Hand-over after the customer visit: rotisserie grill basket for air fryer ovens

The customer sells accessories for several makes of air fryer oven. His buyers want to grill steak, fish and toast on the rotisserie drive, and flat food does not stay on a skewer. He wants a turning basket that closes on the food, 50,000 a year.

**Food.** Pieces up to 180 x 115 mm and 800 g, from 12 mm toast to a 25 mm steak. It must close down in steps of 10 mm or less. Nothing 20 mm across may fall out, and fat must drain freely.

**Oven.** These sizes are fixed:
- The spit is 275 ±1 mm long, tip to tip.
- One end drives through a socket for a 5 mm square, 14 mm deep. It turns at about 4 rpm and stalls at 0.3 N·m.
- The other end runs in an open notch, 4.2 mm wide, in a 3 mm thick bracket with 6 mm free behind it. This end must also stop the basket creeping out of the socket.
- From the bracket's inner face to the socket's mouth is 257 mm.
- Anything wider than 10 mm stays 12 mm from the bracket and 25 mm from the socket's mouth.
- Everything that turns stays within a 175 mm circle.

**Use.** Air up to 230 °C, hot fat and salt, then the dishwasher. Food contact to Regulation (EC) 1935/2004. The cook opens it hot, with one gloved hand and no more than 20 N of finger force. Empty mass is at most 300 g, because the small ovens have weak drives.

**Cost.** €4.00 ex works, without packaging.

**Our side.** We are a household metalware firm with presses, lathes, wire and tube benders, welding, and polishing and coating lines. Moulders, die casters, spring makers, platers and fastener stockists are all within a day's drive.

The designer's answer:

**What the oven and the food ask for**

The food weighs 8 N; I size for 10 N. It lies on the floor for half of each turn and on the lid for the other half, so both need the same strength. A 25 mm steak whose middle lies 8 mm below the axis and 10 mm to one side is 13 mm off, which asks 8 N x 13 mm = 0.10 N·m of the drive. The 0.3 N·m stall is the torque case.

The keep-outs leave 257 - 12 - 25 = 220 mm for the body, and it sits off centre, nearer the bracket. The hard part is a lid that closes at several heights, holds upside down, and opens with one hand in a glove.

**A cage without a spit through it**

The obvious layout is a 5 mm square bar right through the basket. With the axis 24 mm above the underside, the bar's lower face would be only 18 mm above the floor wires, so a 25 mm steak could not lie flat. I use two short stubs instead, each on a plate on an end wall.

For the body I compare perforated sheet with welded wire. A 210 x 140 x 45 mm box and lid in 0.8 mm sheet, 40% open, weigh about 340 g before any stubs. That misses 300 g, and sheet drains worse. Wire it is.

Plated mild steel wire would be cheaper, but it rusts wherever a fork or the dishwasher breaks the plating. I take 304 stainless, drawn quarter hard, and look for the cost elsewhere: few wire sizes, no bought mechanism, no coating.

Eight long wires of 2 mm form the floor and both end walls, at 15.7 mm pitch, so 13.7 mm clear. Four cross wires pass under them and rise as side posts. If one cross wire takes half the food, 5 N spread over 135 mm gives 84 N·mm, or 107 MPa in 2 mm wire. Only the rim and the lid's frame are 2.5 mm. Using 2.5 mm everywhere would add about 100 g and break the mass limit.

**Closing at four heights**

A hinged lid has one height: set for the steak, it leaves toast 13 mm loose. Screwed clamps adjust finely but need two hands and trap fat in their threads.

I let the side walls do the work. Each has five straight rails at 7.5 mm pitch. One long side of the lid's frame is cranked out 8.5 mm as a wide tongue, which goes through a gap in one wall, between the two middle posts. Two loops of a spring latch go through the opposite wall. The lid can rest on any of the upper four rails; one lower, the guards under the latch would hit the floor.

The walls lean outward 2°, so each step is 0.5 mm narrower than the one above, and the lowest sets the lid's width. A frame 130.9 mm wide still passes the far rail there with 1.3 mm to spare. In the top step the lid can then slide 2.4 mm off centre, and the reach beyond the rim's middle falls to 3.1 mm at the loops and 3.3 mm at the tongue, measured to the middle of their wires. A narrower lid would swing in more easily and hold less.

Upside down, 10 N on the lid puts 2.5 N on each corner of the frame. From there to a loop is 61 mm, so 152 N·mm, or 99 MPa in 2.5 mm wire. The butt weld lies between the loops and sees the same moment, so I judge it against annealed 304, about 120 MPa at 230 °C.

**A latch from one wire**

A sliding bolt with a coil spring means bought parts and a housing that holds fat. Instead one 1.6 mm wire of hard 301 makes the grip, both loops, two spring arms and two tails. The cook pinches its grip toward a bridge bent in one of the lid's own wires.

At 15 N of pinch each arm carries 7.5 N, which acts up to 52.5 mm from its tail: at most 394 N·mm, or about 980 MPa. Welded spring wire is soft and would not stand that. So each tail lies in seats in two lid wires 12.5 mm apart, and is welded only at its tip, on the outer one. The seats take the moment as a couple, and the wire bends most at the inner seat, where it keeps its temper.

The latch's legs pass under these two wires and over the frame, which guides them. Their cranks meet one wire at each end of the stroke, so no separate stops are needed. Each arm is bent 3° too far, which presses the latch against its outer stop.

The loops' reach is short, and I estimate that about 10 N pushing on the latch's legs alone could draw them clear. Without guards, 8 N of food would meet those legs first when upside down, and the lid could open and drop hot food and fat. So six guards of 2 mm wire run beside the four legs, 12 mm apart, with one on each side of every leg. They reach 1.5 mm deeper than the legs, and the food lies on them. Soft fish may sag between them, but a leg then takes less than a guard does: all four together get less than 4/10 of 8 N, or 3.2 N. If one guard takes 5 N in the middle of its 50 mm span, that gives 63 N·mm, or 80 MPa.

**Stubs and plates**

Both stubs are 5 mm square 304 bar. The idler stub is 21 mm long, with a 4 mm neck, 4.5 mm wide. On the 3 mm bracket that leaves 1.5 mm of end float, and the shoulders stop creep. At 4 rpm the neck can run dry. The drive stub is 39.7 mm long and enters the socket by 10.5 to 12 mm over that float.

Food and basket weigh about 13 N together. If the drive stub's tip carried all of it, that would give 516 N·mm. The 4.4 mm tenon is the weakest section, at 62 MPa. Stall torque adds 18 MPa of shear.

Each end plate is 1.2 mm strip, 51 x 24 mm, with two ribs pressed inward. They cross four uprights, giving eight small welds.

**Making 50,000 a year**

- Wires are straightened from coil, cut, and bent on CNC benders. This asks for few radii and straight ends. Rim and lid frame each lie in one plane, with the butt weld in a straight.
- The latch runs on a 3D bender.
- The seats are drilled in a bushed jig, both in one clamping, so they face the same way.
- Plates are pierced and blanked in a compound die, then ribbed and tumbled.
- Stubs come off an automatic lathe, so neck and tenon are round.
- Crossed wires are resistance welded without filler. They sink 0.3 mm into each other, which all positions allow for.
- Basket and lid are each electropolished whole, which removes the weld tint.

We buy only wire, strip and bar.

**Order of assembly**

Long wires go onto the cross wires, then the rails inside the posts, then the rim between the wire tips. Each stub is riveted into its plate and its head welded; the plates then go on with both stubs held on one axis.

For the lid, the plain wires and the grip wire go under the frame. The latch is laid on, and the two seated wires are slid in over its legs and raised until the tails spring into their seats. After those welds come the lid's two cross wires and the six guards, from below. Each guard is welded under two lid wires and under the frame, and ends 0.5 mm past the frame's middle, so that it clears the rails.

**Check against the brief**

- Spit 275 ±1 mm: 275 mm as drawn; the welding jig must hold the tolerance.
- Socket and notch: met, with at least 10.5 mm engaged, or 9.5 mm if the spit is 1 mm short, and 1.5 mm of float. The knob needs at most 4.5 of the 6 mm behind the bracket.
- Keep-outs: met, 13.5 mm at the bracket and 27.7 mm at the socket, each at the worst end of the float.
- 175 mm circle: met, 158 mm with the lid in its top step, slid toward the tongue and up against the rim.
- Food 180 x 115 mm: met, about 202 x 129 mm inside. Thickness 25 mm: met, narrowly, 25.6 mm under the guards, the lowest part of the lid.
- Steps of 10 mm or less: met, 7.5 mm. Stiff toast can still be loose by nearly one step, 12 mm toast by 6 mm, and upside down the lid drops another 3 to 4 mm to the wires above it.
- Fat drains freely: met, through 13.7 mm gaps in the floor.
- Nothing 20 mm across falls out: missed. Under the fixed grip the lid's grid is open 23.2 mm wide, and 20.8 mm stays clear past the bridge. The lid wires on either side must move in until their middles are less than 22 mm apart. The next widest gap is about 18 mm, beside the tongue with the lid slid away from it.
- 800 g of food and 0.3 N·m: the sums above pass, at most 107 MPa from the food against about 120 MPa for annealed 304 at 230 °C, with less than 3.2 N on the latch's legs against the 10 N that could free them; the whole cage and lid are to be tested, with the latch's hold.
- 300 g: met, 280 g.
- One gloved hand and 20 N to open: to be tested; I estimate 15 N.
- 230 °C, dishwasher and food contact: to be tested, including whether the latch keeps its force.
- €4.00: not costed; material, machine time and welding must be priced before release. The one-wire latch, the few wire sizes and the absence of bought parts and coating serve it.

The guards take the food off the latch's legs, but the loops' reach stays short, and the 10 N that could draw them clear is an estimate.

Some other weak spots stay open. With the lid hard against the far rail, the loops need an estimated 7.9 mm of travel, while the stop is first felt at 7.6 mm, so the last of the pinch feels stiff; the front cranks of the latch's legs must move outward to free that travel. The fixed grip may start to bend at about 25 N. The uprights end only 0.5 mm past the rim's middle, and the guards 0.5 mm past the middle of the lid's frame, so those welds sit close to the wire ends. These three and the loops' hold go on the list for the first samples. If the grip bends it needs thicker wire, and if the loops let go they need more reach and travel.

design.py (build123d, millimetres) builds the pieces and their assembly, and ends with product, the parts list, where each made piece names the folder of its shop programs. Its other words: bodies: what moves as one, the first standing still; joins: how the copies of a body hold; joints: a tree, each at 0 in the pose drawn; after: joints that move first; holds_by: the pair that keeps a setting, or hand, or load; stops: copies that meet at the end of a range; order: each copy with the way it comes from, and how far; show: about six seconds of the product at work; stands: false if it is held, hung or bolted down; mounted: what a wall, door or bench holds; comes_out: pulls right out; flexes: a piece that bends as the hinge; part_of: the larger machine; carries: the load of its use; yearly: how many are made in a year; spec: the ratings, loads, sizes and flows of such a product; turn: leaves its place by turning.

FILE: design.py
"""Rotisserie grill basket for an air fryer: a welded wire cage on two stub axles, with a lid that latches at four heights."""
from math import atan2, cos, degrees, hypot, radians, sin, tan

from build123d import *


# Wire
MATERIAL = "stainless steel 304"  # the wires are drawn quarter hard, to a yield of 515 MPa or more
SPRING_MATERIAL = "stainless spring steel 301"
FRAME_D = 2.5  # rim and lid frame
WIRE_D = 2  # floor, walls and the lid's grid
LATCH_D = 1.6
SETDOWN = 0.3  # resistance welding melts crossed pieces this far into each other; they are drawn overlapping
TEE_SETDOWN = 0.2  # the same for a wire's end on another's side
BEND_R = 3  # all bend radii are to the middle of the wire
OVERHANG = 1  # of a wire's end past its last weld; half of it at the rim and at the guards' front ends
END_CHAMFER = 0.3
BUTT_GAP = 0.1  # a butt weld closes each frame in the middle of its far side; it is drawn as a gap

# Basket: half sizes and heights, to the middle of the wires
RIM_X, RIM_Y, RIM_Z, RIM_R = 102.5, 67, 45.5, 5.5
LONG_COUNT, LONG_PITCH = 8, 15.7
MID_POST_X, END_POST_X, POST_LEAN = 52.5, 95.5, 2
RAIL_COUNT, RAIL_PITCH, TOP_RAIL_Z = 5, 7.5, 37.5
TIP_Z = RIM_Z + OVERHANG / 2
CROSS_Z = WIRE_D / 2
FLOOR_Z = CROSS_Z + WIRE_D - SETDOWN
ON_RIM = (WIRE_D + FRAME_D) / 2 - SETDOWN
END_X = RIM_X + ON_RIM
LONG_YS = [(i - (LONG_COUNT - 1) / 2) * LONG_PITCH for i in range(LONG_COUNT)]
POST_XS = [-END_POST_X, -MID_POST_X, MID_POST_X, END_POST_X]
RAIL_ZS = [TOP_RAIL_Z - i * RAIL_PITCH for i in range(RAIL_COUNT)]

# End plates and stubs
SPIT_L, SPIT_Z = 275, 24
PLATE_W, PLATE_H, PLATE_T, PLATE_R = 51, 24, 1.2, 1
RIB_PITCH, RIB_H, RIB_R = 16, 0.8, PLATE_T
SQUARE, SQUARE_R = 5, 0.5  # for a fryer with a 5 mm square spit coupling
IDLER_L, KNOB_L, NECK_L, NECK_D = 21, 3, 4.5, 4  # the neck runs in the notch of the fryer's wall bracket
TIP_D, KNOB_FACE_D, TIP_CHAMFER = 4.6, 6, 1.2
TENON_D, HOLE_D = 4.4, 4.6
RIVET_D, RIVET_H = 7, 0.8
TENON_L = round(PLATE_T + RIVET_H * (RIVET_D / TENON_D) ** 2, 1)  # before it is riveted
PLATE_X = END_X + WIRE_D / 2 - SETDOWN + RIB_H + PLATE_T
DRIVE_L = SPIT_L - 2 * PLATE_X - IDLER_L

# Lid: about the middle of its frame
LID_X, LID_Y, LID_R = 99, 64.2, 5.5  # 1.3 mm of play in the lowest step; in the top one the loops stay 3 mm past the rim's middle
TONGUE_ROOT_X, TONGUE_TIP_X, TONGUE_OUT, TONGUE_R = 50, 44.5, 8.5, 4
GRID_PITCH, GRIP_Y = 12.6, -24
GRID_YS = [GRIP_Y + i * GRID_PITCH for i in (-2, -1, 1, 2, 3)]
GUIDE_YS = [32, 44.5]  # the two wires that carry the latch and stop it at both ends of its stroke
GRIP_FOOT_X, GRIP_TOP_X, GRIP_H = 36, 34.5, 19
TIE_X, TIE_BEND_Y = 60, 53  # the lid's cross wires
GRID_Z = -(FRAME_D + WIRE_D) / 2 + SETDOWN
TIE_Z = GRID_Z - WIRE_D + SETDOWN

# Latch: in the lid's frame
TAIL_X, KINK_X, LEG_X, LOOP_X, LOOP_R = 86.5, 72, 40, 38, 6
PINCH_Y, ARM_Y, RISE_Y, CATCH_Y = 14, 17.5, 56.5, 72.5
ARM_Z, DIP_Z, DIP_LEAN, RISE_LEAN = 1, -6.5, 15, 1
RISE_Z = -4.3  # the legs climb to pass close under the outer guide wire, which keeps the loops from tipping up
LATCH_R, ARM_R = 2 * LATCH_D, 5
LOOP_Z = (FRAME_D + LATCH_D) / 2
# Each tail lies in a seat in both guide wires and is welded at its tip only: the seats take the spring's moment
# as a couple, and the wire keeps its temper where it bends most
SEAT_D, SEAT_DEPTH = LATCH_D + 0.15, LATCH_D / 2
SEAT_Z = WIRE_D / 2 - SEAT_DEPTH + SEAT_D / 2
TAIL_Z = GRID_Z + WIRE_D / 2 - SEAT_DEPTH + LATCH_D / 2
PRELOAD = 3  # degrees that each arm is bent further: the legs' rear cranks press on the inner guide wire
STROKE = 9.5  # until the legs' front cranks meet the outer guide wire; the loops are then inside the lid's frame

# Leg guards: in the lid's frame, one on each side of every latch leg and 1.5 mm deeper, so that the food lies on them
GUARD_XS = [27, 39, 51]
GUARD_TOP_Y = 60  # where they have risen to pass under the frame
GUARD_YS, GUARD_ZS = [16, 28], [-7.7, -7.2]  # where they drop from the grid; their depth there and at the front, level once the lid is in


def post_y(z):
    return RIM_Y + ON_RIM - (RIM_Z - z) * tan(radians(POST_LEAN))


def rail_y(z):
    return post_y(z) - WIRE_D + SETDOWN


def crank_y(z):
    """The rear crank of each latch leg, which rests against the inner guide wire."""
    return GUIDE_YS[0] - (WIRE_D + LATCH_D) / 2 / cos(radians(DIP_LEAN)) + (GRID_Z - z) * tan(radians(DIP_LEAN))


# The lid in its top step: tongue and loops lie on the top rails
RAIL_Y = rail_y(TOP_RAIL_Z)
LID_TILT = -degrees(atan2(FRAME_D, 2 * RAIL_Y))
LID_SHIFT = 0.8  # within its play, toward the tongue
LID_PIVOT = (0, -RAIL_Y, TOP_RAIL_Z)
LID = Pos(LID_PIVOT) * Rot(X=LID_TILT) * Pos(0, RAIL_Y - LID_SHIFT, (WIRE_D + FRAME_D) / 2)
LID_OPEN, LID_OUT = 33, 60  # swung up against the posts; drawn clear


def mirrored(half):
    """A whole wire from its +x half."""
    return half + [(-x, y, z, r) for x, y, z, r in reversed(half)]


# Paths of the wires: (x, y, z, bend radius) at each end and corner
RIM = mirrored([(BUTT_GAP / 2, RIM_Y, 0, 0), (RIM_X, RIM_Y, 0, RIM_R), (RIM_X, -RIM_Y, 0, RIM_R)])
LONG_WIRE = mirrored([(END_X, 0, TIP_Z, 0), (END_X, 0, FLOOR_Z, BEND_R)])
CROSS_WIRE = mirrored([(post_y(TIP_Z), 0, TIP_Z, 0), (post_y(CROSS_Z), 0, CROSS_Z, BEND_R)])
SIDE_RAIL = mirrored([(END_POST_X + OVERHANG, 0, 0, 0)])
LID_FRAME = mirrored([
    (BUTT_GAP / 2, LID_Y, 0, 0), (LID_X, LID_Y, 0, LID_R), (LID_X, -LID_Y, 0, LID_R),
    (TONGUE_ROOT_X, -LID_Y, 0, TONGUE_R), (TONGUE_TIP_X, -LID_Y - TONGUE_OUT, 0, TONGUE_R)])
LID_WIRE = mirrored([(LID_X + OVERHANG, 0, 0, 0)])
GRIP_WIRE = mirrored([(LID_X + OVERHANG, 0, 0, 0), (GRIP_FOOT_X, 0, 0, BEND_R), (GRIP_TOP_X, 0, GRIP_H, BEND_R)])
TIE_RUN = LID_Y - TIE_BEND_Y
TIE_SLOPE = atan2(-TIE_Z, TIE_RUN)  # its ends rise and are T-welded inside the frame, where they clear the rails
TIE_END = hypot(TIE_Z, TIE_RUN) - FRAME_D / 2 + TEE_SETDOWN
LID_CROSS_WIRE = mirrored([(TIE_BEND_Y + TIE_END * cos(TIE_SLOPE), 0, TIE_END * sin(TIE_SLOPE), 0), (TIE_BEND_Y, 0, 0, BEND_R)])
LEG_GUARD = [  # its front end crosses under the frame and stays within the frame's outline, where it clears the rails
    (GRID_YS[-2] - OVERHANG, 0, TIE_Z, 0), (GUARD_YS[0], 0, TIE_Z, BEND_R), (GUARD_YS[1], 0, GUARD_ZS[0], BEND_R),
    (TIE_BEND_Y, 0, GUARD_ZS[1], BEND_R), (GUARD_TOP_Y, 0, GRID_Z, BEND_R), (LID_Y + OVERHANG / 2, 0, GRID_Z, 0)]
LATCH_LEG = [(LEG_X, crank_y(ARM_Z), ARM_Z, LATCH_R), (LEG_X, crank_y(DIP_Z), DIP_Z, LATCH_R),
             (LOOP_X, RISE_Y - RISE_LEAN, RISE_Z, LATCH_R), (LOOP_X, RISE_Y, LOOP_Z, LATCH_R), (LOOP_X, CATCH_Y, LOOP_Z, LOOP_R)]
LATCH = mirrored([
    (TAIL_X, GUIDE_YS[1] + OVERHANG, TAIL_Z, 0), (TAIL_X, ARM_Y, TAIL_Z, ARM_R),  # tail
    (KINK_X, ARM_Y, ARM_Z, ARM_R), (LEG_X + LOOP_R, ARM_Y, ARM_Z, LATCH_R),  # spring arm
    *[(x + LOOP_R, y, z, r) for x, y, z, r in LATCH_LEG],  # out under the guide wires and over the frame
    *[(x - LOOP_R, y, z, r) for x, y, z, r in reversed(LATCH_LEG)],  # and back
    (LEG_X - LOOP_R, PINCH_Y, ARM_Z, LATCH_R), (LEG_X - LOOP_R, PINCH_Y, ARM_Z + GRIP_H, LATCH_R)])  # grip


def straights(path):
    """Start, end and heading of each straight of a wire; a bend lies between two of them."""
    corners = [Vector(corner[:3]) for corner in path]
    headings = [(b - a).normalized() for a, b in zip(corners, corners[1:])]
    setbacks = [0, *[corner[3] * (b - a).length / (b + a).length for corner, a, b in zip(path[1:], headings, headings[1:])], 0]
    return [(corners[i] + way * setbacks[i], corners[i + 1] - way * setbacks[i + 1], way) for i, way in enumerate(headings)]


def bent_wire(path, diameter, butted=False):
    runs = straights(path)
    with BuildPart() as wire:
        with BuildLine():
            for i, (start, end, heading) in enumerate(runs):
                if start != end:
                    Line(start, end)
                if i + 1 < len(runs):
                    TangentArc(end, runs[i + 1][0], tangent=heading)
        with BuildSketch(Plane(runs[0][0], z_dir=runs[0][2])):
            Circle(diameter / 2)
        sweep()
        if not butted:
            chamfer(wire.faces().filter_by(GeomType.PLANE).edges(), END_CHAMFER)
    return wire.part


def make_rim():
    return bent_wire(RIM, FRAME_D, butted=True)


def make_long_wire():
    return bent_wire(LONG_WIRE, WIRE_D)


def make_cross_wire():
    return bent_wire(CROSS_WIRE, WIRE_D)


def make_side_rail():
    return bent_wire(SIDE_RAIL, WIRE_D)


def make_lid_frame():
    return bent_wire(LID_FRAME, FRAME_D, butted=True)


def make_lid_wire():
    return bent_wire(LID_WIRE, WIRE_D)


def make_guide_wire():
    with BuildPart() as wire:
        add(make_lid_wire())
        with BuildSketch(Plane.XZ):
            with Locations((-TAIL_X, SEAT_Z), (TAIL_X, SEAT_Z)):
                Circle(SEAT_D / 2)
        extrude(amount=WIRE_D, both=True, mode=Mode.SUBTRACT)
    return wire.part


def make_grip_wire():
    return bent_wire(GRIP_WIRE, WIRE_D)


def make_lid_cross_wire():
    return bent_wire(LID_CROSS_WIRE, WIRE_D)


def make_leg_guard():
    return bent_wire(LEG_GUARD, WIRE_D)


def make_latch():
    return bent_wire(LATCH, LATCH_D)


def ribbed_face(level, half_height):
    """One face of the plate in section: level 0 is the outside, PLATE_T the inside."""
    root_r, crest_r = RIB_R + PLATE_T - level, RIB_R + level
    both = root_r + crest_r
    half = (both**2 - (both - RIB_H) ** 2) ** 0.5
    flank, flank_z = half * crest_r / both, level + RIB_H * root_r / both
    with BuildLine(mode=Mode.PRIVATE) as face:
        last = -half_height
        for y in (-RIB_PITCH / 2, RIB_PITCH / 2):
            Line((last, level), (y - half, level))
            RadiusArc((y - half, level), (y - flank, flank_z), -root_r)
            RadiusArc((y - flank, flank_z), (y + flank, flank_z), crest_r)
            RadiusArc((y + flank, flank_z), (y + half, level), -root_r)
            last = y + half
        Line((last, level), (half_height, level))
    return face.line


def ribbed_section(level, half_height, back):
    """What lies between that face and a flat back."""
    with BuildSketch(mode=Mode.PRIVATE) as section:
        with BuildLine():
            add(ribbed_face(level, half_height))
            Polyline((half_height, level), (half_height, back), (-half_height, back), (-half_height, level))
        make_face()
    return section.sketch


def make_end_plate():
    """Outer face on z = 0; the two welding ribs rise toward the basket."""
    with BuildPart() as plate:
        with BuildSketch(Plane.YZ):
            add(ribbed_section(PLATE_T, PLATE_H / 2, -PLATE_T))
            add(ribbed_section(0, PLATE_H / 2, -PLATE_T), mode=Mode.SUBTRACT)
        extrude(amount=PLATE_W / 2, both=True)
        fillet(plate.edges().filter_by(Axis.Z), PLATE_R)
        Hole(HOLE_D / 2)
    return plate.part


def square_stub(length, face_d, riveted):
    """Square bar along z from its shoulder, with a turned lead-in at the tip and a tenon for the plate."""
    with BuildPart() as stub:
        with BuildSketch():
            RectangleRounded(SQUARE, SQUARE, SQUARE_R)
        extrude(amount=length)
        with BuildSketch(Plane.XZ):
            Polygon((face_d / 2, length), (face_d / 2 + TIP_CHAMFER, length - TIP_CHAMFER), (face_d / 2 + TIP_CHAMFER, length), align=None)
        revolve(axis=Axis.Z, mode=Mode.SUBTRACT)
        with BuildSketch():
            Circle(TENON_D / 2)
        extrude(amount=-PLATE_T if riveted else -TENON_L)
        if riveted:
            with BuildSketch(Plane.XY.offset(-PLATE_T)):
                Circle(RIVET_D / 2)
            extrude(amount=-RIVET_H)
    return stub.part


def make_drive_stub(riveted=True):
    return square_stub(DRIVE_L, TIP_D, riveted)


def make_idler_stub(riveted=True):
    with BuildPart() as stub:
        add(square_stub(IDLER_L, KNOB_FACE_D, riveted))
        with BuildSketch(Plane.XY.offset(IDLER_L - KNOB_L)):
            Circle(SQUARE)
            Circle(NECK_D / 2, mode=Mode.SUBTRACT)
        extrude(amount=-NECK_L, mode=Mode.SUBTRACT)
    return stub.part


if __name__ == "__main__":
    long_wire, cross_wire, side_rail, end_plate = make_long_wire(), make_cross_wire(), make_side_rail(), make_end_plate()
    lid_wire, guide_wire, lid_cross_wire, leg_guard = make_lid_wire(), make_guide_wire(), make_lid_cross_wire(), make_leg_guard()
    assembly = Compound(children=[
        Pos(0, 0, RIM_Z) * make_rim(),  # Rim-1
        *[Pos(0, y, 0) * long_wire for y in LONG_YS],  # Long wire
        *[Pos(x, 0, 0) * Rot(Z=90) * cross_wire for x in POST_XS],  # Cross wire
        *[Pos(0, side * rail_y(z), z) * side_rail for side in (-1, 1) for z in RAIL_ZS],  # Side rail
        *[Rot(Z=turn) * Pos(-PLATE_X, 0, SPIT_Z) * Plane.YZ.location * end_plate for turn in (0, 180)],  # End plate
        Pos(-PLATE_X, 0, SPIT_Z) * Rot(Y=-90) * make_idler_stub(),  # Idler stub-1
        Pos(PLATE_X, 0, SPIT_Z) * Rot(Y=90) * make_drive_stub(),  # Drive stub-1
        LID * make_lid_frame(),  # Lid frame-1
        *[LID * Pos(0, y, GRID_Z) * lid_wire for y in GRID_YS],  # Lid wire
        *[LID * Pos(0, y, GRID_Z) * guide_wire for y in GUIDE_YS],  # Guide wire
        LID * Pos(0, GRIP_Y, GRID_Z) * make_grip_wire(),  # Grip wire-1
        *[LID * Pos(x, 0, TIE_Z) * Rot(Z=90) * lid_cross_wire for x in (-TIE_X, TIE_X)],  # Lid cross wire
        *[LID * Pos(side * x, 0, 0) * Rot(Z=90) * leg_guard for side in (-1, 1) for x in GUARD_XS],  # Leg guard
        LID * make_latch(),  # Latch-1
    ])


def copies(name, count):
    return [f"{name}-{i + 1}" for i in range(count)]


def welds(these, those):
    """A resistance weld at each crossing."""
    return [[a, b, "weld"] for a in these for b in those]


def across_lid(swing, length=1):
    """From tongue toward latch, with the lid swung up so many degrees."""
    return [0, length * cos(radians(LID_TILT + swing)), length * sin(radians(LID_TILT + swing))]


def piece(folder, **more):
    return {"folder": folder, "material": MATERIAL, "finish": "polished stainless steel", **more}


FOOD_NEWTONS = 10
UP, DOWN, ALONG = [0, 0, 1], [0, 0, -1], [1, 0, 0]
longs, crosses, rails = copies("Long wire", LONG_COUNT), copies("Cross wire", len(POST_XS)), copies("Side rail", 2 * RAIL_COUNT)
guides, ties = copies("Guide wire", len(GUIDE_YS)), copies("Lid cross wire", 2)
leg_guards = copies("Leg guard", 2 * len(GUARD_XS))
grid = ["Grip wire-1", *copies("Lid wire", len(GRID_YS))]
plates, stubs = copies("End plate", 2), ["Idler stub-1", "Drive stub-1"]
behind_plates = [name for name, y in zip(longs, LONG_YS) if abs(y) < PLATE_W / 2]

product = {
    "name": "Rotisserie grill basket",
    "yearly": 50000,
    "part_of": "air fryer oven",
    "stands": False, "mounted": stubs,  # in use it hangs between the oven's coupling and wall bracket
    "pieces": {
        "Rim": piece("rim"),
        "Long wire": piece("long_wire"),
        "Cross wire": piece("cross_wire"),
        "Side rail": piece("side_rail"),
        "End plate": piece("end_plate"),
        "Idler stub": piece("idler_stub", set=True),
        "Drive stub": piece("drive_stub", set=True),
        "Lid frame": piece("lid_frame"),
        "Lid wire": piece("lid_wire"),
        "Guide wire": piece("guide_wire"),
        "Grip wire": piece("grip_wire"),
        "Lid cross wire": piece("lid_cross_wire"),
        "Leg guard": piece("leg_guard"),
        "Latch": piece("latch", material=SPRING_MATERIAL, flexible=True)},
    "bodies": {
        "basket": ["Rim-1", *longs, *crosses, *rails, *plates, *stubs],
        "lid": ["Lid frame-1", *grid, *guides, *ties, *leg_guards],
        "latch": ["Latch-1"]},
    "joins": [
        *welds(crosses, longs + rails), *welds(["Rim-1"], longs + crosses), *welds(plates, behind_plates),
        # each stub is riveted, and its head TIG welded to the plate to carry the torque
        *[[stub, plate, how] for stub, plate in zip(stubs, plates) for how in ("stake", "weld")],
        *welds(["Lid frame-1"], grid + guides + ties + leg_guards), *welds(ties, grid + guides),
        *welds(leg_guards, grid[-2:]),  # the two lid wires next to the latch
        ["Latch-1", guides[1], "weld"]],  # a spot weld at each tail's tip
    "joints": [
        {"name": "latch", "type": "slide", "on": "lid", "moves": "latch", "flexes": "Latch-1",
         "at": list((LID * Pos(TAIL_X, GUIDE_YS[0], TAIL_Z)).position), "axis": across_lid(0, -1), "range": [0, STROKE]},
        # the lid then swings up on its tongue and is drawn out; tongue and loops hold it between the wires
        # below and above them in any of the four upper gaps, of which this joint is the top one
        {"name": "lid", "type": "turn-slide", "on": "basket", "moves": "lid", "comes_out": True,
         "at": list(LID_PIVOT), "about": ALONG, "axis": across_lid(LID_OPEN), "range": {"turn": [0, LID_OPEN], "slide": [0, LID_OUT]},
         "after": {"latch": STROKE, "lid.turn": LID_OPEN}, "holds_by": ["Latch-1", "Rim-1"]}],
    "stops": [
        {"joint": "latch", "at": 0, "between": ["Latch-1", guides[0]]},
        {"joint": "latch", "at": STROKE, "between": ["Latch-1", guides[1]]},
        {"joint": "lid.turn", "at": LID_OPEN, "between": ["Lid frame-1", "Cross wire-2"]}],
    "order": [
        {"put": crosses},
        {"put": longs, "from": UP, "travel": 50},
        {"put": rails[:RAIL_COUNT], "path": [[0, 5, 0], [0, 0, 50]]},
        {"put": rails[RAIL_COUNT:], "path": [[0, -5, 0], [0, 0, 50]]},
        {"put": ["Rim-1"], "from": UP, "travel": 10},
        {"group": "idler end", "steps": [{"put": ["End plate-1"]}, {"put": ["Idler stub-1"], "from": [-1, 0, 0], "travel": 10}]},
        {"put": ["@idler end"], "from": [-1, 0, 0], "travel": 20},
        {"group": "drive end", "steps": [{"put": ["End plate-2"]}, {"put": ["Drive stub-1"], "from": ALONG, "travel": 10}]},
        {"put": ["@drive end"], "from": ALONG, "travel": 20},
        {"group": "lid", "steps": [
            {"put": ["Lid frame-1"]},
            {"put": grid, "from": DOWN, "travel": 30},
            {"put": ["Latch-1"], "from": UP, "travel": 30},
            # slid in over the latch's legs and raised until the tails spring into their seats
            {"put": guides, "path": [[0, 0, -SEAT_DEPTH], [2 * END_X, 0, 0]]},
            {"put": ties + leg_guards, "from": DOWN, "travel": 10}]},
        # the latch is pinched while the lid goes in
        {"put": ["@lid"], "turn": {"at": list(LID_PIVOT), "axis": ALONG, "angle": LID_OPEN}, "path": [across_lid(LID_OPEN, LID_OUT)]}],
    "show": [
        {"move": {"latch": STROKE}, "seconds": 0.7},
        {"move": {"lid.turn": LID_OPEN}, "seconds": 1.2},
        {"move": {"lid.slide": LID_OUT}, "seconds": 1.1},
        {"move": {"lid.slide": 0}, "seconds": 1.1},
        {"move": {"lid.turn": 0}, "seconds": 1.2},
        {"move": {"latch": 0}, "seconds": 0.7}],
    "carries": [{"on": longs, "newtons": FOOD_NEWTONS}],
    "spec": {
        "size": [SPIT_L, 148, 59], "grams": 280,
        "loads": [{"on": "Lid frame-1", "newtons": FOOD_NEWTONS, "way": UP}]},  # once a turn the food lies on the lid's grid
}
